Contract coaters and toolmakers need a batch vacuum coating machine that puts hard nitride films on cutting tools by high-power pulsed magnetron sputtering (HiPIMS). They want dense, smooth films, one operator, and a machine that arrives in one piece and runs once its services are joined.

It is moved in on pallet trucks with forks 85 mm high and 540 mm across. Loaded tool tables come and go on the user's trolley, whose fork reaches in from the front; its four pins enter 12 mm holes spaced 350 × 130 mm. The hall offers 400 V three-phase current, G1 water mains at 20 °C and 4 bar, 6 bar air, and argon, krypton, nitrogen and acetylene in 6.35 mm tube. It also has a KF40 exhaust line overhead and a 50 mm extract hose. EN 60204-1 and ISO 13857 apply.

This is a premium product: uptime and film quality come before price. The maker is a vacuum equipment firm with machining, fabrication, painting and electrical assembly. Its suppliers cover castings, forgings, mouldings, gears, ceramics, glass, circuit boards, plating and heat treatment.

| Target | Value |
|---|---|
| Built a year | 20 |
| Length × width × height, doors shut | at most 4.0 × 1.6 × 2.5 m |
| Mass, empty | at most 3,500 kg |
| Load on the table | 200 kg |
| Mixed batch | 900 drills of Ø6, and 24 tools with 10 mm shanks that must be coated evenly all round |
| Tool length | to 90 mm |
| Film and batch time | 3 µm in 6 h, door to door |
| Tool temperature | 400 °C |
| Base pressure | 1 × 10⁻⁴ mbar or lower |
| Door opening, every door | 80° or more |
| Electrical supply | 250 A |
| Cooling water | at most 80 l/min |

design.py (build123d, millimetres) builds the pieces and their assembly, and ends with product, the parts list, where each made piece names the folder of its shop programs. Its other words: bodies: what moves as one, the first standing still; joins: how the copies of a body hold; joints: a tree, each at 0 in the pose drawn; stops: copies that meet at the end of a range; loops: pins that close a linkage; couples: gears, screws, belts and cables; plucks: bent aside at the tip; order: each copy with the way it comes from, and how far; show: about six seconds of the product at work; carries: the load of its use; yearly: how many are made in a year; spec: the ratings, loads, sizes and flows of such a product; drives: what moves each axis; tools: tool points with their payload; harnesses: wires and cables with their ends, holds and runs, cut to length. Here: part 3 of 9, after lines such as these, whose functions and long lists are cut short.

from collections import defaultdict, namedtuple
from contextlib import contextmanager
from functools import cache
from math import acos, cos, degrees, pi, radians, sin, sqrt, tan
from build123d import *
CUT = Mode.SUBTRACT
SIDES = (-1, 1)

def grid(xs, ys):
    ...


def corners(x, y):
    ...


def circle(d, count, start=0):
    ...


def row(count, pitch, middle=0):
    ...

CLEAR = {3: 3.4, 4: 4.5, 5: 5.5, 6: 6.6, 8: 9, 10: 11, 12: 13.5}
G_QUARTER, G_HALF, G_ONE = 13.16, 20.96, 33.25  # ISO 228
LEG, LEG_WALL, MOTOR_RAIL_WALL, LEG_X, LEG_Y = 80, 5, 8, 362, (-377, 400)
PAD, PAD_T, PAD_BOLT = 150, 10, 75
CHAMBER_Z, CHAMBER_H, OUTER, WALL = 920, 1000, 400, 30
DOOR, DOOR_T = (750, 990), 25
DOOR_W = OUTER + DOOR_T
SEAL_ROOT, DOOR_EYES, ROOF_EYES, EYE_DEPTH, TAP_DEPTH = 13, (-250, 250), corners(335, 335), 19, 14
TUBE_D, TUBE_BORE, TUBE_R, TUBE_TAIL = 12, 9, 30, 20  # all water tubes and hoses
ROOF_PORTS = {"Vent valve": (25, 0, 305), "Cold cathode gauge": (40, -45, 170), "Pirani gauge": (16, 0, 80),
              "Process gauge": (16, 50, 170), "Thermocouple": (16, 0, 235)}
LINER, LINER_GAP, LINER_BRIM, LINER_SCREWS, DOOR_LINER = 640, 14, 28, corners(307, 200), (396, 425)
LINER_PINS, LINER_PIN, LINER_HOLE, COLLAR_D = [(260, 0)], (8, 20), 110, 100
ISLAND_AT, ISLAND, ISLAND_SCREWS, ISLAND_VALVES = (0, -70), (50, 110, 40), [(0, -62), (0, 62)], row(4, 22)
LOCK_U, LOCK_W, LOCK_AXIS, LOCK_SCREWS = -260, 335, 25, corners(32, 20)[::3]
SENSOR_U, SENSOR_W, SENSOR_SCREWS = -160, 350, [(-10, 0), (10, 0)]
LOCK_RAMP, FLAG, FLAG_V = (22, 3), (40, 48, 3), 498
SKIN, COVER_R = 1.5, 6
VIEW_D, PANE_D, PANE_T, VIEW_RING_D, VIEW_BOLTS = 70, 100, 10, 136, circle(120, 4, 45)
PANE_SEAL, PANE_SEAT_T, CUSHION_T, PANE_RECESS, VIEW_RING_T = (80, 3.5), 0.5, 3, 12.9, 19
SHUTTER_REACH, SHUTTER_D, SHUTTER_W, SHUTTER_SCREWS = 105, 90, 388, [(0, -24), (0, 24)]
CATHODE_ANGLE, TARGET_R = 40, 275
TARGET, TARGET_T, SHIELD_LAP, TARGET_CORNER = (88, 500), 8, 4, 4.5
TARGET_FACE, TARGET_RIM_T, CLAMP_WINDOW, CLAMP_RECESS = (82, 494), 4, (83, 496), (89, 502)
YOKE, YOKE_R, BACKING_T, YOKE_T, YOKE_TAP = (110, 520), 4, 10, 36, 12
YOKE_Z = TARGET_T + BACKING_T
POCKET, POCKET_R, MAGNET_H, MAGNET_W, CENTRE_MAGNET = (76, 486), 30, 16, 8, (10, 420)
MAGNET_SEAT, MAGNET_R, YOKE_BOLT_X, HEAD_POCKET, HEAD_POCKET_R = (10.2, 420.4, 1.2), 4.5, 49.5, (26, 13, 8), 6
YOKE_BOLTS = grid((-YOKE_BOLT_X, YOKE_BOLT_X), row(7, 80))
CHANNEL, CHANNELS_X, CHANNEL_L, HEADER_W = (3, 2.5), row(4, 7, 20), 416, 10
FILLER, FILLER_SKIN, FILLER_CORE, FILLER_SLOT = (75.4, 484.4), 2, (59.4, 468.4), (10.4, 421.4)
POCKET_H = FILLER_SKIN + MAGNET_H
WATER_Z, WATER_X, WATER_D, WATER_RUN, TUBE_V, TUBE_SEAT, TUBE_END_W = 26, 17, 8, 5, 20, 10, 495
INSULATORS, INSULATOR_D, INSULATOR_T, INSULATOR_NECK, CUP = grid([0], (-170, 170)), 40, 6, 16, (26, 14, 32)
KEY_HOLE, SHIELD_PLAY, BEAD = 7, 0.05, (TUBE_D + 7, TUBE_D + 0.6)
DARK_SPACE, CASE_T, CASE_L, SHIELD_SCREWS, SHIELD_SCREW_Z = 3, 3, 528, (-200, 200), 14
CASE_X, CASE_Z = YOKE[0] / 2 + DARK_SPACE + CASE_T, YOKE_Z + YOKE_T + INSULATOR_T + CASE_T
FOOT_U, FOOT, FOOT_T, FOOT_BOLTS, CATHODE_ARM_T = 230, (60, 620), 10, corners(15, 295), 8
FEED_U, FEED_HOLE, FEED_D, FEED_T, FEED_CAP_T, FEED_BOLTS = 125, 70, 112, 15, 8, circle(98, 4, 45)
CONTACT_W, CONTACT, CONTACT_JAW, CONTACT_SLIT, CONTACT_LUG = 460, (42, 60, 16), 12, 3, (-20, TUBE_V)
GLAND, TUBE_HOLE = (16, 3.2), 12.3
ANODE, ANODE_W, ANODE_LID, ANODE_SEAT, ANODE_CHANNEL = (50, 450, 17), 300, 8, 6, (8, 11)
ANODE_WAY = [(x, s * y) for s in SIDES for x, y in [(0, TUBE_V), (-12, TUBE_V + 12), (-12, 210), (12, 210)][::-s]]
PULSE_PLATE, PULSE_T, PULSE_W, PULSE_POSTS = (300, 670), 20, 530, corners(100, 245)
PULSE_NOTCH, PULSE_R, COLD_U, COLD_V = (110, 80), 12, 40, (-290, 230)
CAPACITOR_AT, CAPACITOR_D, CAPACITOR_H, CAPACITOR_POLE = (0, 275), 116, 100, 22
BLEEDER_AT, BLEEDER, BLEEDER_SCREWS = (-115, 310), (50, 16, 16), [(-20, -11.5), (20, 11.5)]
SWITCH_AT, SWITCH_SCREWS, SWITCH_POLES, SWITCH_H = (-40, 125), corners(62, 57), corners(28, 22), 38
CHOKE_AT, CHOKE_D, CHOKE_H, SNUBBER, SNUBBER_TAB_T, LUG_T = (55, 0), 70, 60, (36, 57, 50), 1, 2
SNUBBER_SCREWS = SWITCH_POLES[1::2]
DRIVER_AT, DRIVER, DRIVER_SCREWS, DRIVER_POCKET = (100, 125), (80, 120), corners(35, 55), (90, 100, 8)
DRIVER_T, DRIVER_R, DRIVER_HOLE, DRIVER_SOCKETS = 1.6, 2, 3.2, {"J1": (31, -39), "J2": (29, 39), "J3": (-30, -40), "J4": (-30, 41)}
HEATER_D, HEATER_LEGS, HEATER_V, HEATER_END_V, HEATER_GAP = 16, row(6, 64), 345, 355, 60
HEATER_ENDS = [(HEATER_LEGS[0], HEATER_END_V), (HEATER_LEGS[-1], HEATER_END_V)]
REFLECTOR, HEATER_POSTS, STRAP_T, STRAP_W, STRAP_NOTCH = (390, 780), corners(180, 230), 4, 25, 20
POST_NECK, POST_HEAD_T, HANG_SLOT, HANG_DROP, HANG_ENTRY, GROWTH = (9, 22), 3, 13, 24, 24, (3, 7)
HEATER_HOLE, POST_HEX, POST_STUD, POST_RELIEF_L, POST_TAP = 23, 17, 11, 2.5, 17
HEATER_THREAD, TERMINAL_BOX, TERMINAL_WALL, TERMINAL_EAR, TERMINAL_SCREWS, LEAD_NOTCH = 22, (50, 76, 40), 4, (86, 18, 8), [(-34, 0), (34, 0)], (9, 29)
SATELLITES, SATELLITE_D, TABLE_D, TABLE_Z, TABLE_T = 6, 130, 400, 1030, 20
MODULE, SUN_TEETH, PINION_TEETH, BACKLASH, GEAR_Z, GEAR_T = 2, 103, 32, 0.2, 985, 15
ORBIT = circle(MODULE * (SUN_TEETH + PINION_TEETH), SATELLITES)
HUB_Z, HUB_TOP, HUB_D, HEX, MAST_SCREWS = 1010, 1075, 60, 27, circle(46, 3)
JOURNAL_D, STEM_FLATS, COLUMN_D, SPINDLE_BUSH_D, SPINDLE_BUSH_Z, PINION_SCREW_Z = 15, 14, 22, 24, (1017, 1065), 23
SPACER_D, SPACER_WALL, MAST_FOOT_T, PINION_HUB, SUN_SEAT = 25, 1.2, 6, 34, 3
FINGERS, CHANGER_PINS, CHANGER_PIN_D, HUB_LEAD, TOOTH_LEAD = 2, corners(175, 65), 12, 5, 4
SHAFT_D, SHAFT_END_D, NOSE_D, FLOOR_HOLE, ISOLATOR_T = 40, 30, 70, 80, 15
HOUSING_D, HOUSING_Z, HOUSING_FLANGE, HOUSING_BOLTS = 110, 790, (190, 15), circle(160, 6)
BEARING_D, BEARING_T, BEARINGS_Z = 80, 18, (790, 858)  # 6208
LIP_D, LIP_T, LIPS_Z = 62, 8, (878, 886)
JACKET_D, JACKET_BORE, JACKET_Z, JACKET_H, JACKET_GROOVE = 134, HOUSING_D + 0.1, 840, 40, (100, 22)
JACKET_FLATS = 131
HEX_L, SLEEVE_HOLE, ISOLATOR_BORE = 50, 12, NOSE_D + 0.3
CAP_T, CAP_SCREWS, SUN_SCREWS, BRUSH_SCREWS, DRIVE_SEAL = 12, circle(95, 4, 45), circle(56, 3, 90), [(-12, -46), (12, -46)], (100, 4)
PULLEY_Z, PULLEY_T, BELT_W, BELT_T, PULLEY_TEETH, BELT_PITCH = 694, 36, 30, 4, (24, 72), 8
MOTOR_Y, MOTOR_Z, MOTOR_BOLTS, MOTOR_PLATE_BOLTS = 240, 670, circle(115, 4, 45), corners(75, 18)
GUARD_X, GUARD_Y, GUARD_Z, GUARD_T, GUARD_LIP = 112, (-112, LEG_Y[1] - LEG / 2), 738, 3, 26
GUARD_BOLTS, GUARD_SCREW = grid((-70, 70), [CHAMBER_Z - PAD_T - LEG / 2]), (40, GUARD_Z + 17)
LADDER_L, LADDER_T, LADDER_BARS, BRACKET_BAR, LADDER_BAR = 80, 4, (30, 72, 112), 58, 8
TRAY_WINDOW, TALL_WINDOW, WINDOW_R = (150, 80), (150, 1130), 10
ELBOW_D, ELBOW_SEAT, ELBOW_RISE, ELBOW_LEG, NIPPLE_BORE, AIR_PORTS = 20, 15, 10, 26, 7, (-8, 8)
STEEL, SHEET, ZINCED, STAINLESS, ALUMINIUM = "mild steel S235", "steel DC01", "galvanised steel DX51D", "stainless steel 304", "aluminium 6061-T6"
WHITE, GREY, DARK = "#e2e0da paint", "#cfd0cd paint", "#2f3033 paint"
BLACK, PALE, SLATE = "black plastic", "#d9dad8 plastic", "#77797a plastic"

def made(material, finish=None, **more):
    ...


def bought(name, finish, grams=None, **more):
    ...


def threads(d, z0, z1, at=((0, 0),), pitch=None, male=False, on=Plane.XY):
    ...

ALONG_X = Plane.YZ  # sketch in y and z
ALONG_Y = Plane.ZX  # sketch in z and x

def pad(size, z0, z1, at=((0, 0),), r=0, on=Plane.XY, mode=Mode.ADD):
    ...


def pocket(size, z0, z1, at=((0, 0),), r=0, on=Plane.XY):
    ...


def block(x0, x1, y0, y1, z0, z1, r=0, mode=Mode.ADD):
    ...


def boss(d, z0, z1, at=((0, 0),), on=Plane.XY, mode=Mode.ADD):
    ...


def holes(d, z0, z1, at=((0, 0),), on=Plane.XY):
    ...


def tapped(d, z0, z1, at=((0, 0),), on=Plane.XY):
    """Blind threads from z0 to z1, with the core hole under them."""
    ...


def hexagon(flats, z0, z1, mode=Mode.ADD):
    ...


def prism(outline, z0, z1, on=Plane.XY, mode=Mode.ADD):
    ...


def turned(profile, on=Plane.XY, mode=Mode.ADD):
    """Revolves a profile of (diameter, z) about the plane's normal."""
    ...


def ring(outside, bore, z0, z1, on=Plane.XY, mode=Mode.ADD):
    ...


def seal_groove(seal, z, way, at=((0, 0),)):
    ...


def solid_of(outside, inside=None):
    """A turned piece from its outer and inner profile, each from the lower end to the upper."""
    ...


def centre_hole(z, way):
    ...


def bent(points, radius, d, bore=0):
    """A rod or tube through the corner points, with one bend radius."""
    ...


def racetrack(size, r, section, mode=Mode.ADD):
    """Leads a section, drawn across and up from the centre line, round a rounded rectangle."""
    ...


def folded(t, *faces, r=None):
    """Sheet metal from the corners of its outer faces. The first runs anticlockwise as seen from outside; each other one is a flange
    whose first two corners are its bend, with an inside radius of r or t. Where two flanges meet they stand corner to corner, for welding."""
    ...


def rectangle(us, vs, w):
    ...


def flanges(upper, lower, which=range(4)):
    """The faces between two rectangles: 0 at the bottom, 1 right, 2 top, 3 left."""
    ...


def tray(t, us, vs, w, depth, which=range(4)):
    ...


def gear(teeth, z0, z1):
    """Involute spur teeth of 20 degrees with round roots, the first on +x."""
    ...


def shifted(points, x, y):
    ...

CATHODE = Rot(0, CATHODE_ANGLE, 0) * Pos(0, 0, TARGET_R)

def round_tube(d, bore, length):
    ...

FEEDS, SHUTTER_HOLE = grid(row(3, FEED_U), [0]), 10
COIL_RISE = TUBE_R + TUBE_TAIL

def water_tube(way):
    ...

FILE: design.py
@bought("compression elbow, tube 12 to hose 12 x 9", "nickel", 60)
def make_hose_elbow():
    """Its socket ends at z = 0, on the tube's end; the hose leaves along x."""
    with BuildPart() as p:
        hexagon(ELBOW_D - 1, -ELBOW_SEAT, -3)
        pad((ELBOW_D - 3, ELBOW_D - 3), -3, ELBOW_RISE + ELBOW_D / 2 - 1, r=3)
        turned([(0, 0), (15, 0), (15, 13), (ELBOW_D, 13), (ELBOW_D, ELBOW_LEG - 2), (ELBOW_D - 4, ELBOW_LEG), (0, ELBOW_LEG)], ALONG_X.shift_origin((0, 0, ELBOW_RISE)))
        holes(TUBE_D, -ELBOW_SEAT, 0)
        holes(TUBE_BORE + 0.5, 0, ELBOW_RISE + 5)
        holes(NIPPLE_BORE, 0, ELBOW_LEG, [(0, ELBOW_RISE)], ALONG_X)
    return p.part


def ladder(bars):
    """Stands on its edge at y = 0; hoses and cables are tied along its bars."""
    with BuildPart() as p:
        block(-LADDER_L / 2, LADDER_L / 2, 0, bars[-1] + LADDER_BAR / 2, -LADDER_T / 2, LADDER_T / 2, r=2)
        for low, high in zip((LADDER_BAR, *bars), bars):
            pocket((LADDER_L - 20, high - low - LADDER_BAR), -LADDER_T, LADDER_T, [(0, (low + high) / 2)], r=4)
    return p.part


@made(STAINLESS)
def make_tie_ladder():
    return ladder(LADDER_BARS)


@made(STAINLESS)
def make_tie_bracket():
    return ladder([BRACKET_BAR])


@bought("valve island with four 5/2 valves, 6 bar, 24 V, push-in ports 6 and 8", SLATE, 520)
def make_valve_island():
    with BuildPart() as p:
        pad((ISLAND[0], ISLAND[1] + 28), 0, 6, r=4)
        pad(ISLAND, 6, ISLAND[2] - 14, r=2)
        pad((ISLAND[0], 20), ISLAND[2] - 14, ISLAND[2] - 4, grid([0], ISLAND_VALVES), r=2)
        boss(11, ISLAND[2] - 4, ISLAND[2], grid(AIR_PORTS, ISLAND_VALVES))
        boss(14, 0, ISLAND[0] / 2 + 8, [(ISLAND_VALVES[-1], 16)], ALONG_X)
        holes(CLEAR[5], 0, 6, ISLAND_SCREWS)
    return p.part


LOCK = "pneumatic rotary clamp cylinder 90 degrees, bore 32, 6 bar, with end switches"


@bought(LOCK, "aluminium", 700)
def make_lock_case():
    with BuildPart() as p:
        pad((80, 60), 0, 10, r=4)
        block(-24, 24, -55, 50, 0, 2 * LOCK_AXIS, r=4)
        boss(11, 50, 56, grid([LOCK_AXIS], AIR_PORTS), ALONG_Y)
        holes(16.1, -55, 0, [(LOCK_AXIS, 0)], ALONG_Y)
        holes(CLEAR[6], 0, 10, LOCK_SCREWS)
    return p.part


@bought(LOCK, "blackened steel", 250)
def make_lock_arm():
    reach, (run, rise), land = LOCK_W - DOOR_W, LOCK_RAMP, 2
    with BuildPart() as p:
        boss(16, reach, 0, on=ALONG_Y)
        pad((68, 2 * (run + land - 1)), reach - 14, reach, [(-20, 0)], r=8, on=ALONG_Y)
        for s in SIDES:  # ramps that press the door on its seal with 400 N, and follow it as the vacuum draws it in
            prism([(s * land, reach), (s * (land + run), reach), (s * (land + run), reach - rise)], -55, -12, mode=CUT)
    return p.part


@bought("inductive safety sensor, 24 V, two outputs", "#d8b820 plastic", 110)
def make_door_sensor():
    with BuildPart() as p:
        block(-18, 18, SENSOR_W - DOOR_W + 2, 14, 0, 20, r=3)
        holes(CLEAR[5], 0, 20, SENSOR_SCREWS)
    return p.part


@made(STAINLESS)
def make_sensor_flag():
    with BuildPart() as p:  # stands over the door's top edge, 2 before the sensor's face
        pad(FLAG, 0, FLAG[2], r=3)
    return p.part


# ---------------------------------------------------------------- Viewport and heaters
@bought("borosilicate sight glass 100 x 10, DIN 7080", "clear", 175, material="glass")
def make_sight_glass():
    with BuildPart() as p:
        boss(PANE_D, 0, PANE_T)
    return p.part


@bought("flat gasket 100 x 90 x 0.5, PTFE", "white plastic", 2, material="PTFE")
def make_glass_seat():
    """Keeps the glass off the steel, with the O-ring squeezed by a fifth."""
    return round_tube(PANE_D, PANE_D - 10, PANE_SEAT_T)


@bought("flat gasket 100 x 80 x 3, silicone", "black rubber", 10, material="silicone")
def make_glass_cushion():
    """Squeezed 0.6 under the ring; it takes up the glass's tolerance."""
    return round_tube(PANE_D, PANE_D - 20, CUSHION_T)


VIEW_RING_BORE = [(PANE_D + 0.6, 0), (PANE_D + 0.6, PANE_RECESS), (VIEW_D + 6, PANE_RECESS), (VIEW_D + 6, VIEW_RING_T)]


@made(ALUMINIUM)
def make_viewport_ring():
    with BuildPart() as p:
        solid_of([(VIEW_RING_D, 0), (VIEW_RING_D, VIEW_RING_T)], VIEW_RING_BORE)
        holes(CLEAR[6], 0, VIEW_RING_T, VIEW_BOLTS)
    return p.part


SHUTTER_DRIVE = "pneumatic rotary actuator 90 degrees (vane cylinder) with vacuum feedthrough, 8 mm shaft and face seal"


@bought(SHUTTER_DRIVE, "aluminium", 380)
def make_shutter_drive():
    with BuildPart() as p:
        turned([(8.1, 0), (62, 0), (62, 6), (36, 6), (36, 65), (0, 65), (0, 20), (8.1, 20)])
        boss(11, -26, 0, [(0, 45 + z) for z in AIR_PORTS], ALONG_X)
        holes(CLEAR[6], 0, 6, SHUTTER_SCREWS)
    return p.part


@bought(SHUTTER_DRIVE, "stainless steel", 25, threads=threads(4, 0, 10))
def make_shutter_shaft():
    with BuildPart() as p:
        boss(8, 0, DOOR_W + 20 - SHUTTER_W)
        holes(4, 0, 10)
    return p.part


@made(STAINLESS)
def make_shutter():
    with BuildPart() as p:
        block(-10, 10, -10, SHUTTER_REACH, -SKIN, 0, r=5)
        boss(SHUTTER_D, -SKIN, 0, [(0, SHUTTER_REACH)])
        holes(CLEAR[4], -SKIN, 0)
    return p.part


HEATER_Z = -HEATER_GAP - SKIN - HEATER_D / 2


@bought("tubular heater 16 mm, 400 V 9 kW, with two sealed M22 bulkhead ends", "stainless steel", 4000, material="stainless steel 310",
        threads=threads(HEATER_THREAD, 20, 42, HEATER_ENDS, 1.5, male=True))
def make_heater():
    """4.8 m of sheath, 0.24 m2: 3.8 W/cm2, which it radiates at 770 C to a chamber at 500 C."""
    r = (HEATER_LEGS[1] - HEATER_LEGS[0]) / 2
    turns = [(u, (HEATER_V + r) * (1 if k % 2 else -1), HEATER_Z) for k in range(len(HEATER_LEGS) - 1) for u in HEATER_LEGS[k:k + 2]]
    with BuildPart() as p:
        bent([(*HEATER_ENDS[0], -4), (*HEATER_ENDS[0], HEATER_Z), *turns, (*HEATER_ENDS[1], HEATER_Z), (*HEATER_ENDS[1], -4)], r, HEATER_D)
        boss(32, -5, 0, HEATER_ENDS)
        boss(HEATER_THREAD, 0, 42, HEATER_ENDS)
        boss(4, 42, 55, HEATER_ENDS)
    return p.part


@bought("bulkhead nut M22x1.5", "stainless steel", 22, threads=threads(HEATER_THREAD, 0, 7, pitch=1.5))
def make_heater_nut():
    with BuildPart() as p:
        hexagon(30, 0, 7)
        holes(HEATER_THREAD, 0, 7)
    return p.part


@made("ceramic steatite", "white ceramic")
def make_terminal_box():
    """Shuts a heater's terminal in against the wall; the lead enters from below, by a slot that no finger passes."""
    wide, high, deep = TERMINAL_BOX
    with BuildPart() as p:
        pad(TERMINAL_BOX, 0, deep, r=2 * TERMINAL_WALL)
        pad(TERMINAL_EAR, 0, TERMINAL_EAR[2], r=8)
        pocket((wide - 2 * TERMINAL_WALL, high - 2 * TERMINAL_WALL), 0, deep - TERMINAL_WALL, r=TERMINAL_WALL)
        holes(CLEAR[5] + 0.5, 0, TERMINAL_EAR[2], TERMINAL_SCREWS)
        pocket((2 * LEAD_NOTCH[1], LEAD_NOTCH[0]), -high / 2, TERMINAL_WALL - high / 2, r=4, on=ALONG_Y)
    return p.part


HANGERS_U = row(2, 2 * HEATER_POSTS[-1][0] - GROWTH[0])


def reflector():
    """Hangs on the upper posts by keyholes, which let it grow 3 to each side and 7 downward: enough for 800 K."""
    tray(SKIN, row(2, REFLECTOR[0] + 10), row(2, REFLECTOR[1]), 0, 18, (1, 3))
    for (u, v), room in zip(HEATER_POSTS, (GROWTH[1], 0)):
        low, high = v - HANG_DROP, v + POST_NECK[0] / 2 + room
        pocket((HANG_SLOT, high - low), -SKIN, 0, grid(HANGERS_U, [(low + high) / 2]), r=2)
        holes(HANG_ENTRY, -SKIN, 0, grid(HANGERS_U, [low]))
    pocket((34, 64), -SKIN, 0, shifted(HEATER_ENDS, 0, -15), r=16.9)


@made(STAINLESS)
def make_reflector():
    with BuildPart() as p:
        reflector()
        holes(VIEW_D, -SKIN, 0)
    return p.part


@made(STAINLESS)
def make_rear_reflector():
    with BuildPart() as p:
        reflector()
    return p.part


@made(STAINLESS)
def make_heater_strap():
    """Drops over the necks of two posts, behind their heads, and slides on them as it grows."""
    with BuildPart() as p:
        pad((REFLECTOR[0] - 4, STRAP_W), -STRAP_T, HEATER_D)
        pocket((STRAP_NOTCH, STRAP_W), 0, HEATER_D, grid(HEATER_LEGS, [0]))
        pocket((HANG_SLOT, STRAP_W), -STRAP_T, HEATER_D, grid(HANGERS_U, [(POST_NECK[0] - STRAP_W) / 2]))
    return p.part


def stand_off(length):
    hexagon(POST_HEX, 0, length)
    solid_of([(6.4, -POST_STUD), (8, 0.8 - POST_STUD), (8, -POST_RELIEF_L), (6.2, -POST_RELIEF_L), (6.2, 0)])


@made(STAINLESS)
def make_heater_post():
    """Its neck is 0.5 longer than reflector and strap are thick, so nothing hot is clamped to the cooled wall."""
    d, length = POST_NECK
    with BuildPart() as p:
        stand_off(HEATER_GAP + length + POST_HEAD_T)
        ring(2 * POST_HEX, d, HEATER_GAP, HEATER_GAP + length, mode=CUT)
    return p.part


@made(STAINLESS)
def make_floor_liner():
    """One half. It stands on its rims, between the collar and a pin, with room to grow, and is drawn out from under the sun gear for blasting."""
    with BuildPart() as p:
        tray(SKIN, (2, LINER / 2), row(2, LINER), LINER_GAP, LINER_GAP, (0, 1, 2))
        holes(LINER_HOLE, 0, LINER_GAP)
        holes(LINER_PIN[0] + 2.5, 0, LINER_GAP, LINER_PINS)
    return p.part


@made(STAINLESS)
def make_liner_pin():
    with BuildPart() as p:
        boss(LINER_PIN[0], 0, LINER_PIN[1])
    return p.part


@made("ceramic Al2O3", "white ceramic")
def make_nose_collar():
    with BuildPart() as p:  # parts the liner from the live housing, and keeps flakes off the isolator
        solid_of([(FLOOR_HOLE - 1, -8), (FLOOR_HOLE - 1, 0), (COLLAR_D, 0), (COLLAR_D, 22)])
        holes(NOSE_D + 1.2, -8, 22)
    return p.part


@made(STAINLESS)
def make_roof_liner():
    """Hangs under the roof by two brims and shades the ports, which breathe through its open ends."""
    face, root, brim = (rectangle(row(2, wide), row(2, LINER), z) for wide, z in ((LINER - 2 * LINER_BRIM, LINER_GAP), (LINER - 2 * LINER_BRIM, SKIN), (LINER, SKIN)))
    size, x, y = ROOF_PORTS["Thermocouple"]
    with BuildPart() as p:
        folded(SKIN, face, *flanges(face, root, (1, 3)), *flanges(root, brim, (1, 3)))
        holes(CLEAR[6] + 1.4, 0, SKIN, LINER_SCREWS)  # room to grow when hot
        holes(10, 0, LINER_GAP, [(x, -y)])
    return p.part


@made(STAINLESS)
def make_door_liner():
    """Half a side door's liner: it slides in behind the cathodes, and two bolts of their feet hold it by its ears."""
    (wide, high), ears = DOOR_LINER, [(s * (FOOT_U + FOOT_BOLTS[1][0]), FOOT_BOLTS[1][1]) for s in SIDES]
    with BuildPart() as p:
        tray(SKIN, row(2, wide), (1, high), SKIN, FOOT_T + SKIN, (2,))
        pad((2 * ears[1][0] + 28, 30), 0, SKIN, [(0, ears[1][1])], r=5)
        holes(CLEAR[8] + 1, 0, SKIN, ears)
        holes(FEED_HOLE + 16, 0, SKIN, FEEDS)
    return p.part


@made("titanium grade 2")
def make_target():
    """Indium over its whole back leads its heat into the backing plate, with which it is changed; the clamp frame holds it by its rim."""
    with BuildPart() as p:
        pad(TARGET, TARGET_T - TARGET_RIM_T, TARGET_T, r=TARGET_CORNER)
        pad(TARGET_FACE, 0, TARGET_T - TARGET_RIM_T, r=TARGET_CORNER)
    return p.part


@made(STAINLESS)
def make_clamp_frame():
    """Takes the threads of the yoke's bolts, draws the backing plate onto its gasket and laps the target's rim, with room for it to grow."""
    with BuildPart() as p:
        pad(YOKE, 0, TARGET_T, r=YOKE_R)
        pocket(CLAMP_WINDOW, 0, TARGET_T, r=TARGET_CORNER)
        pocket(CLAMP_RECESS, TARGET_T - TARGET_RIM_T, TARGET_T, r=TARGET_CORNER)
        holes(6, 0, TARGET_T, YOKE_BOLTS)
    return p.part


CHANNELS = [((2 * x, CHANNEL_L + 2 * x), x - CHANNEL[0] / 2) for x in CHANNELS_X]
HEADER, HEADER_R = (CHANNELS_X[-1] - CHANNELS_X[0] + 2 * CHANNEL[0], HEADER_W), 3.5
HEADERS = [(s * (CHANNELS_X[0] + CHANNELS_X[-1]) / 2, s * TUBE_V) for s in SIDES]


@made("copper CuCr1Zr", "copper")
def make_backing_plate():
    """From one header the water runs both ways round four channels under the race track: 2.8 m/s at 10 l/min, which takes 8 kW with a film drop of 20 K."""
    floor = BACKING_T - CHANNEL[1]
    with BuildPart() as p:
        pad(YOKE, 0, BACKING_T, r=YOKE_R)
        with BuildSketch(Plane.XY.offset(floor)):
            for (wide, long), r in CHANNELS[::-1]:
                for more, mode in ((CHANNEL[0], Mode.ADD), (-CHANNEL[0], CUT)):
                    RectangleRounded(wide + more, long + more, r + more / 2, mode=mode)
        extrude(amount=CHANNEL[1], mode=CUT)
        pocket(HEADER, floor, BACKING_T, HEADERS, HEADER_R)
        holes(CLEAR[6], 0, BACKING_T, YOKE_BOLTS)
    return p.part


GASKET, GASKET_R, GASKET_CORD = (POCKET[0] + 8, POCKET[1] + 8), POCKET_R + 4, 3


GASKET_GROOVE, HEAD_POCKETS = (4, 0.75 * GASKET_CORD), [(YOKE[0] / 2 * x / YOKE_BOLT_X, y) for x, y in YOKE_BOLTS]


@made(STEEL, "nickel")
def make_yoke():
    """Water rises to the backing plate on one side of the centre magnet and comes back on the other.
    At 6 bar against the vacuum it lifts that plate with 29 kN; the fourteen bolts hold it down with 87 kN."""
    side = -YOKE[0] / 2
    with BuildPart() as p:
        pad(YOKE, 0, YOKE_T, r=YOKE_R)
        pocket(POCKET, 0, POCKET_H, r=POCKET_R)
        pocket(MAGNET_SEAT, POCKET_H, POCKET_H + MAGNET_SEAT[2], r=MAGNET_R)
        racetrack(GASKET, GASKET_R, Face(Wire.make_polygon(rectangle(row(2, GASKET_GROOVE[0]), (0, GASKET_GROOVE[1]), 0))), CUT)
        holes(CLEAR[6], 0, YOKE_T, YOKE_BOLTS)
        pocket(HEAD_POCKET, YOKE_T - HEAD_POCKET[2], YOKE_T, HEAD_POCKETS, r=HEAD_POCKET_R)
        tapped(8, YOKE_T, YOKE_T - YOKE_TAP, INSULATORS)
        for s in SIDES:
            holes(TUBE_D, side, side + TUBE_SEAT, [(s * TUBE_V, WATER_Z)], ALONG_X)
            holes(TUBE_BORE, side, s * WATER_X + WATER_RUN, [(s * TUBE_V, WATER_Z)], ALONG_X)
            holes(WATER_D, POCKET_H, WATER_Z, [(s * WATER_X, s * TUBE_V)])
    return p.part


@bought("O-ring 347 x 3, FKM", "black rubber", 14, material="rubber FKM")
def make_cathode_gasket():
    with BuildPart() as p:
        racetrack(GASKET, GASKET_R, Face(Wire.make_circle(GASKET_CORD / 2)))
    return p.part


@bought("NdFeB magnet loop 8 x 16 in segments, epoxy coated, north to the target", "nickel", 1000, material="magnet NdFeB")
def make_outer_magnet():
    with BuildPart() as p:
        pad((POCKET[0] - 0.4, POCKET[1] - 0.4), 0, MAGNET_H, r=POCKET_R)
        pocket((POCKET[0] - 2 * MAGNET_W, POCKET[1] - 2 * MAGNET_W), 0, MAGNET_H, r=POCKET_R - MAGNET_W)
    return p.part


@bought("NdFeB magnet bar 10 x 16 x 420 in segments, epoxy coated, south to the target", "nickel", 500, material="magnet NdFeB")
def make_centre_magnet():
    with BuildPart() as p:
        pad(CENTRE_MAGNET, 0, MAGNET_H, r=MAGNET_R)
    return p.part


WATER_PORTS = [(s * WATER_X, s * TUBE_V) for s in SIDES]


@made("acetal (POM)", "white plastic")
def make_pocket_filler():
    """Fills the yoke round the magnets and parts them from the backing plate, whose channels it closes: the water has no other way."""
    with BuildPart() as p:
        pad(FILLER, 0, FILLER_SKIN, r=POCKET_R)
        pad(FILLER_CORE, FILLER_SKIN, POCKET_H, r=POCKET_R - MAGNET_W)
        pocket(FILLER_SLOT, FILLER_SKIN + MAGNET_SEAT[2], POCKET_H, r=MAGNET_R)
        holes(WATER_D, 0, POCKET_H, WATER_PORTS)
    return p.part


TUBE_START = (CATHODE * Pos(TUBE_SEAT - YOKE[0] / 2, 0, YOKE_Z + WATER_Z)).position - Vector(FEED_U, 0, TUBE_END_W)
CATHODE_WAY = [TUBE_START, (0, 0, TUBE_START.Z + TUBE_START.X * tan(radians(CATHODE_ANGLE))), (0, 0, 0)]

@made("copper")
def make_cathode_tube():
    """Carries water and current from the door's feedthrough into the yoke's side; drawn in u and w."""
    return water_tube(CATHODE_WAY)


@bought("string of interlocking alumina beads 19 x 12.6, 135 long", "white ceramic", 80, material="ceramic Al2O3")
def make_tube_beads():
    """Keeps the plasma off a live tube, all the way from the yoke to the door's insulator."""
    start, corner = Vector(CATHODE_WAY[0]), Vector(CATHODE_WAY[1])
    with BuildPart() as p:
        bent([start + (corner - start).normalized() * TUBE_SEAT, corner, (0, 0, OUTER - TUBE_END_W)], TUBE_R, *BEAD)
    return p.part


@made(STAINLESS)
def make_cathode_case():
    with BuildPart() as p:
        tray(CASE_T, (-CASE_X, CASE_X), row(2, CASE_L), CASE_Z, CASE_Z - 2, (1, 3))
        block(-CASE_X, CASE_T - CASE_X, -TUBE_V - 12, TUBE_V + 12, 0, YOKE_Z + WATER_Z + BEAD[0] / 2 + 1, mode=CUT)
        for s, v in zip(SIDES, SHIELD_SCREWS):
            holes(3, 0, s * CASE_X, [(v, SHIELD_SCREW_Z)], ALONG_X)
        holes(INSULATOR_NECK + 0.4, CASE_Z - CASE_T, CASE_Z, INSULATORS)
        holes(KEY_HOLE, CASE_Z - CASE_T, CASE_Z, YOKE_BOLTS)  # a key reaches the backing plate's bolts
    return p.part


@made(STAINLESS)
def make_shield_frame():
    """Earthed, a dark space before the target: it laps the target's rim all round and hides the backing plate."""
    half = CASE_X + SHIELD_PLAY + SKIN
    with BuildPart() as p:
        tray(SKIN, (-half, half), row(2, CASE_L - 4), 0, 26, (1, 3))
        pocket([side - 2 * SHIELD_LAP for side in TARGET], -SKIN, 0, r=WINDOW_R)
        for s, v in zip(SIDES, SHIELD_SCREWS):
            holes(CLEAR[3], 0, s * half, [(-v, -SHIELD_SCREW_Z - DARK_SPACE)], ALONG_X)
    return p.part


def necked(d, high):
    """Its neck centres it in the case's hole."""
    solid_of([(INSULATOR_NECK, -1.3), (INSULATOR_NECK, 0), (d, 0), (d, high)])
    holes(CLEAR[8], -1.3, high)


@made("ceramic Al2O3", "white ceramic")
def make_cathode_insulator():
    with BuildPart() as p:
        necked(INSULATOR_D, INSULATOR_T)
    return p.part


@made("ceramic Al2O3", "white ceramic")
def make_insulator_cup():
    """The live screw's head lies 18 down its well, which is too narrow for the plasma."""
    outside, well, high = CUP
    with BuildPart() as p:
        necked(outside, high)
        holes(well, INSULATOR_T, high)
    return p.part


@made(STAINLESS)
def make_cathode_arm():
    ends = [(CATHODE * Pos(x, 0, z)).position for x, z in ((-CASE_X - 3, CASE_Z + 3), (-CASE_X - 3, -3), (CASE_X + 3, -3), (CASE_X + 3, CASE_Z + 3))]
    with BuildPart() as p:
        prism([(25, 0), (-25, 0), *[(at.X - FOOT_U, at.Z - OUTER + FOOT_T) for at in ends]], *row(2, CATHODE_ARM_T))
    return p.part


@made(STAINLESS)
def make_cathode_foot():
    with BuildPart() as p:
        pad(FOOT, -FOOT_T, 0, r=4)
        holes(CLEAR[8], -FOOT_T, 0, FOOT_BOLTS)
    return p.part


TUBES = [(0, -TUBE_V), (0, TUBE_V)]


@made(STAINLESS)
def make_feedthrough_shield():
    with BuildPart() as p:  # closes the door's three bores round the ceramic sleeves, and shades the insulators from the coating
        pad((2 * FEED_U + FEED_HOLE + 10, FEED_HOLE + 10), -SKIN, 0, r=FEED_HOLE / 2)
        holes(BEAD[0] + 2, -SKIN, 0, [at for feed in FEEDS for at in shifted(TUBES, *feed)])
    return p.part


FEED_PROFILE = [(FEED_HOLE - 2.4, -DOOR_T), (FEED_HOLE - 0.4, 1 - DOOR_T), (FEED_HOLE - 0.4, 0), (FEED_D, 0), (FEED_D, FEED_T)]
FEED_CAP_PROFILE = [(FEED_D, 0), (FEED_D, FEED_CAP_T), (64, FEED_CAP_T), (64, CONTACT_W - DOOR_W - FEED_T)]


@made("PEEK", "#b9a585 plastic")
def make_feedthrough_insulator():
    with BuildPart() as p:
        solid_of(FEED_PROFILE)
        holes(TUBE_HOLE, -DOOR_T, FEED_T, TUBES)
        holes(GLAND[0], FEED_T - GLAND[1], FEED_T, TUBES)
        holes(CLEAR[6], 0, FEED_T, FEED_BOLTS)
    return p.part


@made("PEEK", "#b9a585 plastic")
def make_feedthrough_cap():
    """Shuts the tubes' O-rings in; its boss takes the contact block, which the vacuum draws against it."""
    with BuildPart() as p:
        solid_of(FEED_CAP_PROFILE)
        holes(TUBE_HOLE, 0, FEED_CAP_PROFILE[-1][1], TUBES)
        holes(CLEAR[6], 0, FEED_CAP_T, FEED_BOLTS)
    return p.part


@made(STAINLESS)
def make_blank_flange():
    with BuildPart() as p:
        boss(FEED_D, 0, FEED_T)
        holes(CLEAR[6], 0, FEED_T, FEED_BOLTS)
    return p.part


@made("copper")
def make_contact_block():
    with BuildPart() as p:
        pad(CONTACT, 0, CONTACT[2], [(CONTACT_JAW - CONTACT[0] / 2, 0)], r=3)
        holes(TUBE_D, 0, CONTACT[2], TUBES)
        block(-CONTACT_SLIT / 2, CONTACT_SLIT / 2, -CONTACT[1] / 2, TUBE_V, 0, CONTACT[2], mode=CUT)
        holes(CLEAR[6], 0, CONTACT_JAW, [(0, CONTACT[2] / 2)], ALONG_X)
        tapped(6, 0, -POST_TAP, [(0, CONTACT[2] / 2)], ALONG_X)
        holes(8, 0, CONTACT[2], [CONTACT_LUG])  # for the lead's lug
    return p.part


@made("copper OFHC", "copper")
def make_anode():
    """The water runs from one tube to the nearer end, down the whole length, and back to the other tube."""
    wide, deep = ANODE_CHANNEL
    with BuildPart() as p:
        pad(ANODE, 0, ANODE[2], r=6)
        with BuildSketch(Plane.XY.offset(ANODE[2])):
            for a, b in zip(ANODE_WAY, ANODE_WAY[1:]):
                SlotCenterPoint((Vector(a) + Vector(b)) / 2, b, wide)
        extrude(amount=-deep, mode=CUT)
    return p.part


@made("copper OFHC", "copper")
def make_anode_lid():
    with BuildPart() as p:
        pad(ANODE, 0, ANODE_LID, r=6)
        holes(TUBE_BORE, 0, ANODE_LID, TUBES)
        holes(TUBE_D, ANODE_LID - ANODE_SEAT, ANODE_LID, TUBES)
    return p.part


@made("ceramic Al2O3", "white ceramic")
def make_anode_spacer():
    return round_tube(*BEAD, OUTER - ANODE_W - ANODE[2] - ANODE_LID)


@made("copper")
def make_anode_tube():
    return round_tube(TUBE_D, TUBE_BORE, TUBE_END_W - ANODE_W - ANODE[2] - ANODE_LID + ANODE_SEAT)


# ---------------------------------------------------------------- Pulse modules
@made(STAINLESS)
def make_pulse_post():
    length = PULSE_W - DOOR_W
    with BuildPart() as p:
        stand_off(length)
        tapped(6, length, length - POST_TAP)
    return p.part


def both_modules(points):
    return [(s * x, s * y) for s in SIDES for x, y in points]


COLD_WAY = [(s * COLD_U, v, w) for s in SIDES for v, w in [(COLD_V[0], -COIL_RISE), (COLD_V[0], 0), (COLD_V[1], 0)][::-s]]
COLD_GROOVE = TUBE_D + 0.1
PULSE_THREADS = both_modules(shifted(DRIVER_SCREWS, *DRIVER_AT) + shifted(BLEEDER_SCREWS, *BLEEDER_AT))


@made(ALUMINIUM)
def make_pulse_plate():
    run = (2 * COLD_U, COLD_V[1] + PULSE_PLATE[1])
    with BuildPart() as p:
        pad(PULSE_PLATE, 0, PULSE_T, r=PULSE_R)
        pocket(PULSE_NOTCH, 0, PULSE_T, both_modules([(PULSE_PLATE[0] / 2, 0)]), r=PULSE_R)  # the way to the feedthroughs
        pocket(DRIVER_POCKET, PULSE_T - DRIVER_POCKET[2], PULSE_T, both_modules([DRIVER_AT]), r=PULSE_R)
        with BuildSketch():  # the groove for the cooling tube passes under both switches
            with Locations((0, COLD_V[1] - run[1] / 2)):
                for more, mode in ((COLD_GROOVE, Mode.ADD), (-COLD_GROOVE, CUT)):
                    RectangleRounded(run[0] + more, run[1] + more, TUBE_R + more / 2, mode=mode)
        extrude(amount=TUBE_D, mode=CUT)
        holes(CLEAR[6], 0, PULSE_T, PULSE_POSTS)
        holes(12, 0, PULSE_T, both_modules([CAPACITOR_AT]))
        holes(8, 0, PULSE_T, both_modules([CHOKE_AT]))
        holes(6, 0, PULSE_T, both_modules(shifted(SWITCH_SCREWS, *SWITCH_AT)))
        tapped(3, PULSE_T, PULSE_T - DRIVER_POCKET[2], PULSE_THREADS)
    return p.part


@made("copper")
def make_cold_plate_tube():
    return water_tube(COLD_WAY)


@bought("film pulse capacitor 50 uF 2000 V 100 A, stud M12, two terminals M6 and a tab 6.3 for each pole", "aluminium", 1250,
        threads=threads(12, 0, -14, male=True) + threads(6, CAPACITOR_H, CAPACITOR_H - 10, corners(CAPACITOR_POLE, CAPACITOR_POLE)))
def make_capacitor():
    """Like poles stand crosswise. Its leads are flexible, so it may stand as its stud draws tight."""
    poles, lid = corners(CAPACITOR_POLE, CAPACITOR_POLE), CAPACITOR_H - 12
    with BuildPart() as p:
        turned([(0, -14), (12, -14), (12, 0), (CAPACITOR_D, 0), (CAPACITOR_D, lid), (0, lid)])
        boss(14, lid, CAPACITOR_H, poles)
        holes(6, CAPACITOR_H - 10, CAPACITOR_H, poles)
        pad((6.3, 0.8), lid, lid + 8, grid([0], row(2, 2 * CAPACITOR_POLE)))
    return p.part


@bought("aluminium-housed resistor 33 kohm 50 W, 1250 V, with leads", "#b8902a paint", 35)
def make_bleeder():
    """Lies across a bank for good, and takes it from 1000 V to 60 V in under 5 seconds."""
    with BuildPart() as p:
        pad(BLEEDER, 0, BLEEDER[2])
        pad((10, 8), 0, 2, BLEEDER_SCREWS)
        holes(CLEAR[3], 0, 2, BLEEDER_SCREWS)
    return p.part


@bought("IGBT chopper module with freewheel diode, 1700 V 1200 A, 140 x 130, with M8 terminal screws", BLACK, 1300, threads=threads(8, SWITCH_H, SWITCH_H - 16, SNUBBER_SCREWS))
def make_pulse_switch():
    """At +y stand the diode's cathode and the emitter, which get longer screws for the snubber; the bar at -y is collector and anode in one."""
    head, collector = SWITCH_H + LUG_T, SWITCH_POLES[::2]
    with BuildPart() as p:
        pad((140, 130), 0, 5, r=4)
        pad((138, 98), 5, 32, r=3)
        pad((30, 24), 32, SWITCH_H, [*SWITCH_POLES, (0, SWITCH_POLES[0][1])])
        boss(8, SWITCH_H, head, collector)
        boss(14, head, head + 5, collector)
        holes(8, SWITCH_H - 16, SWITCH_H, SNUBBER_SCREWS)
        holes(CLEAR[6], 0, 5, SWITCH_SCREWS)
    return p.part


@bought("film snubber capacitor 3 uF 1600 V with tabs for M8 terminals", "#27408b plastic", 120)
def make_snubber():
    """Lies across switch and diode, under their terminal screws, and takes the current of the bank's leads as the switch opens."""
    x, y = SWITCH_POLES[-1]
    with BuildPart() as p:
        pad(SNUBBER, SNUBBER_TAB_T, SNUBBER[2], [(0, y)], r=2)
        pad((28, 18), 0, SNUBBER_TAB_T, grid(row(2, 2 * x - 8), [y]))
        holes(CLEAR[8], 0, SNUBBER_TAB_T, SNUBBER_SCREWS)
    return p.part


@bought("potted air-core pulse choke 10 uH 2000 V 60 A, stud M8, with two leads", BLACK, 650, threads=threads(8, 0, -12, male=True))
def make_choke():
    with BuildPart() as p:
        solid_of([(8, -12), (8, 0), (CHOKE_D, 0), (CHOKE_D, CHOKE_H - 3), (CHOKE_D - 6, CHOKE_H)])
    return p.part


@made("FR4", "green plastic")
def make_driver_board():
    with BuildPart() as p:
        pad(DRIVER, 0, DRIVER_T, r=DRIVER_R)
        holes(DRIVER_HOLE, 0, DRIVER_T, DRIVER_SCREWS)
    return p.part


# ---------------------------------------------------------------- Table drive. Housing, shaft and table are at the bias voltage.
FLANGE_Z = CHAMBER_Z - ISOLATOR_T


def from_height(z0, profile):
    return [(d, z - z0) for d, z in profile]


SEAT_Z, LIPS_TOP, NOSE_Z = BEARINGS_Z[1] + BEARING_T, LIPS_Z[1] + LIP_T, GEAR_Z + SUN_SEAT
BEARING_SEAT, SHAFT_SEAT = BEARING_D - 0.02, SHAFT_D + 0.015  # M7 and m5
HOUSING_PROFILE = from_height(HOUSING_Z, [(HOUSING_D, HOUSING_Z), (HOUSING_D, FLANGE_Z - HOUSING_FLANGE[1]), (HOUSING_FLANGE[0], FLANGE_Z - HOUSING_FLANGE[1]),
                                          (HOUSING_FLANGE[0], FLANGE_Z), (NOSE_D - 0.04, FLANGE_Z), (NOSE_D - 0.04, NOSE_Z - 0.8), (NOSE_D - 1.6, NOSE_Z)])
HOUSING_BORE = from_height(HOUSING_Z, [(BEARING_D + 1.2, HOUSING_Z), (BEARING_SEAT, HOUSING_Z + 1), (BEARING_SEAT, SEAT_Z), (70, SEAT_Z), (70, SEAT_Z + 1),
                                       (LIP_D + 1, SEAT_Z + 1), (LIP_D, SEAT_Z + 2), (LIP_D, LIPS_TOP), (SHAFT_D + 2, LIPS_TOP), (SHAFT_D + 2, NOSE_Z)])


@made(STAINLESS)
def make_bearing_housing():
    flange, nose = FLANGE_Z - HOUSING_Z, NOSE_Z - HOUSING_Z
    with BuildPart() as p:
        solid_of(HOUSING_PROFILE, HOUSING_BORE)
        ring(HOUSING_D, JACKET_GROOVE[0], *row(2, JACKET_GROOVE[1], JACKET_Z - HOUSING_Z), mode=CUT)
        holes(SLEEVE_HOLE, flange - HOUSING_FLANGE[1], flange, HOUSING_BOLTS)
        tapped(6, 0, TAP_DEPTH, CAP_SCREWS)
        tapped(5, nose, nose - TAP_DEPTH, SUN_SCREWS)
    return p.part


@made(STAINLESS)
def make_water_jacket():
    """Closes the housing's groove; the water parts at one port and meets at the other, and keeps seals and bearings cool."""
    with BuildPart() as p:
        ring(JACKET_D, JACKET_BORE, -JACKET_H / 2, JACKET_H / 2)
        pocket((10, JACKET_D), -JACKET_H / 2, JACKET_H / 2, grid(row(2, JACKET_FLATS + 10), [0]))  # seal faces, ISO 1179
        holes(G_QUARTER, -JACKET_D, JACKET_D, on=ALONG_X)
    return p.part


@bought("compression stud G1/4 with captive face seal, for hose 12 x 9", "nickel", 40, threads=threads(G_QUARTER, 0, -9, male=True))
def make_hose_stud():
    with BuildPart() as p:
        solid_of([(G_QUARTER, -9), (G_QUARTER, 13), (ELBOW_D, 13), (ELBOW_D, ELBOW_LEG - 2), (ELBOW_D - 4, ELBOW_LEG)])
        hexagon(ELBOW_D - 1, 0, 8)
        holes(NIPPLE_BORE, -9, ELBOW_LEG)
    return p.part


CAP_BORE = [(SHAFT_D + 2, -CAP_T), (SHAFT_D + 2, -1), (70, -1), (70, 0)]


@made(STAINLESS)
def make_bearing_cap():
    with BuildPart() as p:
        solid_of([(HOUSING_D, -CAP_T), (HOUSING_D, 0)], CAP_BORE)
        holes(CLEAR[6], -CAP_T, 0, CAP_SCREWS)
        holes(5, -CAP_T, 0, BRUSH_SCREWS)
    return p.part


@made("PEEK", "#b9a585 plastic")
def make_bias_isolator():
    with BuildPart() as p:
        ring(HOUSING_FLANGE[0], ISOLATOR_BORE, 0, ISOLATOR_T)
        seal_groove(DRIVE_SEAL, 0, 1)
        seal_groove(DRIVE_SEAL, ISOLATOR_T, -1)
        holes(SLEEVE_HOLE, 0, ISOLATOR_T, HOUSING_BOLTS)
    return p.part


BOLT_SLEEVE, BOLT_SLEEVE_BORE = [(SLEEVE_HOLE - 0.2, 0.5 - HOUSING_FLANGE[1] - ISOLATOR_T), (SLEEVE_HOLE - 0.2, 0), (25, 0), (25, 5)], 8.4


@made("PEEK", "#b9a585 plastic")
def make_bolt_sleeve():
    """Runs on through the isolator: 14 of creepage from the live flange to the screw's shank, and 9 to its head."""
    with BuildPart() as p:
        solid_of(BOLT_SLEEVE)
        holes(BOLT_SLEEVE_BORE, BOLT_SLEEVE[0][1], BOLT_SLEEVE[-1][1])
    return p.part


KEY, SHAFT_HEX = (8, 7, 28), HEX - 0.2  # DIN 6885
SHAFT_PROFILE = from_height(PULLEY_Z, [
    (SHAFT_END_D - 2, PULLEY_Z), (SHAFT_END_D, PULLEY_Z + 1), (SHAFT_END_D, PULLEY_Z + PULLEY_T), (SHAFT_D - 2, PULLEY_Z + PULLEY_T), (SHAFT_D - 0.03, PULLEY_Z + PULLEY_T + 2),
    (SHAFT_D - 0.03, BEARINGS_Z[0]), (SHAFT_SEAT, BEARINGS_Z[0]), (SHAFT_SEAT, BEARINGS_Z[0] + BEARING_T), (48, BEARINGS_Z[0] + BEARING_T),
    (48, BEARINGS_Z[1]), (SHAFT_SEAT, BEARINGS_Z[1]), (SHAFT_SEAT, SEAT_Z), (SHAFT_D - 0.03, SEAT_Z), (SHAFT_D - 0.03, LIPS_TOP + 6), (SHAFT_D - 1, LIPS_TOP + 8),
    (SHAFT_D - 1, HUB_Z), (HEX + 3.5, HUB_Z), (HEX + 3.5, HUB_Z + HEX_L - 5), (HEX - 3, HUB_Z + HEX_L)])
KEYWAY, KEYWAY_R, KEYWAY_DEPTH = (KEY[0] - 0.03, KEY[2]), 3.97, 4  # P9


@made("stainless steel 420", "stainless steel")
def make_table_shaft():
    """Hardened and ground where the lips run; the table drops over the hexagon."""
    shoulder = HUB_Z - PULLEY_Z
    with BuildPart() as p:
        solid_of(SHAFT_PROFILE)
        centre_hole(0, 1)
        centre_hole(shoulder + HEX_L, -1)
        with BuildSketch(Plane.XY.offset(shoulder)):
            Circle(SHAFT_D)
            RegularPolygon(SHAFT_HEX / 2, 6, major_radius=False, mode=CUT)
        extrude(amount=HEX_L, mode=CUT)
        pocket(KEYWAY, SHAFT_END_D / 2 - KEYWAY_DEPTH, SHAFT_END_D / 2, [(0, PULLEY_T / 2)], r=KEYWAY_R, on=ALONG_X)
    return p.part


@bought("parallel key DIN 6885 A 8 x 7 x 28", "steel", 12)
def make_shaft_key():
    with BuildPart() as p:
        pad((KEY[0], KEY[2]), 0, KEY[1], r=3.99, on=ALONG_X)
    return p.part


@bought("BEARING 6208", "steel")
def make_bearing_inner_ring():
    return round_tube(52.8, SHAFT_D, BEARING_T)


@bought("BEARING 6208", "steel")
def make_bearing_outer_ring():
    return round_tube(BEARING_D, 53.4, BEARING_T)


@bought("rotary shaft seal 40 x 62 x 8, FKM", "black rubber", 22, material="rubber FKM")
def make_shaft_seal():
    with BuildPart() as p:
        turned([(LIP_D, 0), (LIP_D, LIP_T), (43, LIP_T), (SHAFT_D - 0.6, 2), (44, 0), (47, 5.5), (57, 5.5), (57, 0)])
    return p.part


@bought("carbon brush 16 x 12 in a spring holder, 60 A", "brass", 90)
def make_bias_brush():
    with BuildPart() as p:
        block(-19, 19, -60, -26, -22, 0, r=2)
        block(-8, 8, -26, -SHAFT_D / 2, -18, -6)
        holes(CLEAR[5], -22, 0, BRUSH_SCREWS)
    return p.part


PULLEY_D = [teeth * BELT_PITCH / pi - 1.4 for teeth in PULLEY_TEETH]
SET_SCREW = [(0, PULLEY_T / 2)]


@bought("toothed pulley 72-8M-30, bore 30 with keyway", "aluminium", 1900, threads=threads(6, 18.3, 40, SET_SCREW, on=ALONG_X))
def make_table_pulley():
    with BuildPart() as p:
        ring(PULLEY_D[1], SHAFT_END_D + 0.03, 0, PULLEY_T)
        for z in (0, PULLEY_T - 10):
            ring(PULLEY_D[1] - 24, 64, z, z + 10, mode=CUT)
        block(0, 18.3, -KEY[0] / 2, KEY[0] / 2, 0, PULLEY_T, mode=CUT)
        holes(6, 0, PULLEY_D[1] / 2, SET_SCREW, ALONG_X)
    return p.part


@bought("toothed pulley 24-8M-30, bore 20 with keyway", "aluminium", 240, threads=threads(6, 12.8, 29, SET_SCREW, on=ALONG_X))
def make_motor_pulley():
    with BuildPart() as p:
        ring(PULLEY_D[0], 20.03, 0, PULLEY_T)
        ring(PULLEY_D[0] + 8, 30, 0, 2)
        block(0, 12.8, -3, 3, 0, PULLEY_T, mode=CUT)
        holes(6, 0, PULLEY_D[0] / 2, SET_SCREW, ALONG_X)
    return p.part


@bought("toothed belt 880-8M-30, insulating", "black rubber", 150, material="rubber CR")
def make_belt():
    lean = (PULLEY_D[1] - PULLEY_D[0]) / 2 / MOTOR_Y
    with BuildPart() as p:
        for more, mode in ((BELT_T, Mode.ADD), (0, CUT)):
            small, large = PULLEY_D[0] / 2 + more, PULLEY_D[1] / 2 + more
            a, b, c, d = [(s * r * sqrt(1 - lean ** 2), y + r * lean) for s, r, y in ((-1, large, 0), (1, large, 0), (1, small, MOTOR_Y), (-1, small, MOTOR_Y))]
            with BuildSketch():
                with BuildLine():
                    ThreePointArc(a, (0, -large), b)
                    Line(b, c)
                    ThreePointArc(c, (0, MOTOR_Y + small), d)
                    Line(d, a)
                make_face()
            extrude(amount=BELT_W, mode=mode)
    return p.part


MOTOR = "helical gear motor 400 V 0.12 kW, 15 rpm, 60 N m, flange 140, shaft 20, with encoder"


@bought(MOTOR, "#4d6a86 paint", 11500, threads=threads(8, 0, -14, MOTOR_BOLTS))
def make_motor_case():
    with BuildPart() as p:
        turned([(20.1, -30), (20.1, 3), (95, 3), (95, 0), (140, 0), (140, -16), (128, -20), (128, -130), (112, -135), (112, -290), (124, -290), (124, -345), (100, -360), (0, -360), (0, -30)])
        for turn in range(0, 180, 20):
            pad((126, 3), -285, -140, on=Plane.XY.rotated((0, 0, turn)))
        block(-42, 42, -105, -50, -250, -160, r=6)
        holes(8, -14, 0, MOTOR_BOLTS)
    return p.part


@bought(MOTOR, "steel", 250)
def make_motor_shaft():
    top = PULLEY_Z + PULLEY_T - MOTOR_Z
    with BuildPart() as p:
        boss(20, -30, top)
        block(0, 12.5, -3, 3, top - 32, top - 4)
    return p.part


@made(STEEL, GREY)
def make_motor_plate():
    reach = LEG_Y[1] - MOTOR_Y
    with BuildPart() as p:
        block(-100, 100, -85, reach + LEG / 2, 0, PAD_T, r=10)
        holes(95.5, 0, PAD_T)
        holes(CLEAR[8], 0, PAD_T, MOTOR_BOLTS)
        pocket((CLEAR[8], 19), 0, PAD_T, shifted(MOTOR_PLATE_BOLTS, 0, reach), r=4.4)  # slots to tension the belt
    return p.part


@made(SHEET, GREY)
def make_belt_cover():
    """Hangs from the stand's rear rail over both pulleys; drawn upside down."""
    (front, rear), high = GUARD_Y, GUARD_BOLTS[0][1] + 15 - GUARD_Z
    face = rectangle((-GUARD_X, GUARD_X), GUARD_Y, 0)
    with BuildPart() as p:
        folded(GUARD_T, face, *flanges(face, rectangle((-GUARD_X, GUARD_X), GUARD_Y, -GUARD_LIP), (1, 3)), *flanges(face, rectangle((-GUARD_X, GUARD_X), GUARD_Y, -high), (2,)))
        holes(SHAFT_D + 16, -GUARD_T, 0)
        holes(CLEAR[5], rear - GUARD_T, rear, [(GUARD_Z - z, x) for x, z in GUARD_BOLTS], ALONG_Y)
        holes(3, -GUARD_X, GUARD_X, [(GUARD_SCREW[0], GUARD_Z - GUARD_SCREW[1])], ALONG_X)
    return p.part


@made(SHEET, GREY)
def make_belt_pan():
    """Slides in from the front over the motor plate; drawn upside down."""
    with BuildPart() as p:
        tray(SKIN, row(2, 2 * (GUARD_X + SKIN)), (GUARD_Y[0] - 3, GUARD_Y[1] - 2), 0, GUARD_Z + GUARD_LIP - MOTOR_Z - PAD_T, (0, 1, 3))
        pocket((104, 360), -SKIN, 0, [(0, GUARD_Y[1])], r=12)
        holes(CLEAR[3], -GUARD_X - SKIN, GUARD_X + SKIN, [(GUARD_SCREW[0], MOTOR_Z + PAD_T - GUARD_SCREW[1])], ALONG_X)
    return p.part


# ---------------------------------------------------------------- Table
@made("stainless steel 420", "stainless steel")
def make_sun_gear():
    """Hardened, as are the pinions, because the teeth run dry and hot."""
    tip = MODULE * (SUN_TEETH + 2)
    with BuildPart() as p:
        gear(SUN_TEETH, 0, GEAR_T)
        turned([(tip - 2 * TOOTH_LEAD, GEAR_T), (tip + 2, GEAR_T), (tip + 2, GEAR_T - TOOTH_LEAD - 1)], mode=CUT)  # leads the pinions in
        holes(SHAFT_D + 2, 0, GEAR_T)
        holes(NOSE_D, 0, SUN_SEAT)
        holes(CLEAR[5], 0, GEAR_T, SUN_SCREWS)
    return p.part


PINION_PROFILE = [(PINION_HUB + 2, GEAR_T), (PINION_HUB, GEAR_T + 1), (PINION_HUB, SPINDLE_BUSH_Z[0] - 0.5 - GEAR_Z)]


@made("stainless steel 420", "stainless steel")
def make_pinion():
    with BuildPart() as p:
        gear(PINION_TEETH, 0, GEAR_T)
        solid_of(PINION_PROFILE)
        holes(JOURNAL_D, 0, PINION_PROFILE[-1][1])
        holes(6, 0, PINION_HUB / 2, [(0, PINION_SCREW_Z)], ALONG_X)
    return p.part


@made(STAINLESS)
def make_table_plate():
    """The fork of the table changer takes it under the rim, on four pins, and carries it out through the front with the side doors ajar."""
    with BuildPart() as p:
        ring(TABLE_D, HUB_D + 0.3, 0, TABLE_T)
        holes(SPINDLE_BUSH_D, 0, TABLE_T, ORBIT)
        holes(CHANGER_PIN_D, 0, TABLE_T, CHANGER_PINS)
        holes(50, 0, TABLE_T, circle(310, SATELLITES, 180 / SATELLITES))
    return p.part


HUB_PROFILE = from_height(HUB_Z, [(HUB_D + 20, HUB_Z), (HUB_D + 20, TABLE_Z), (HUB_D, TABLE_Z), (HUB_D, HUB_TOP - 1), (HUB_D - 2, HUB_TOP)])
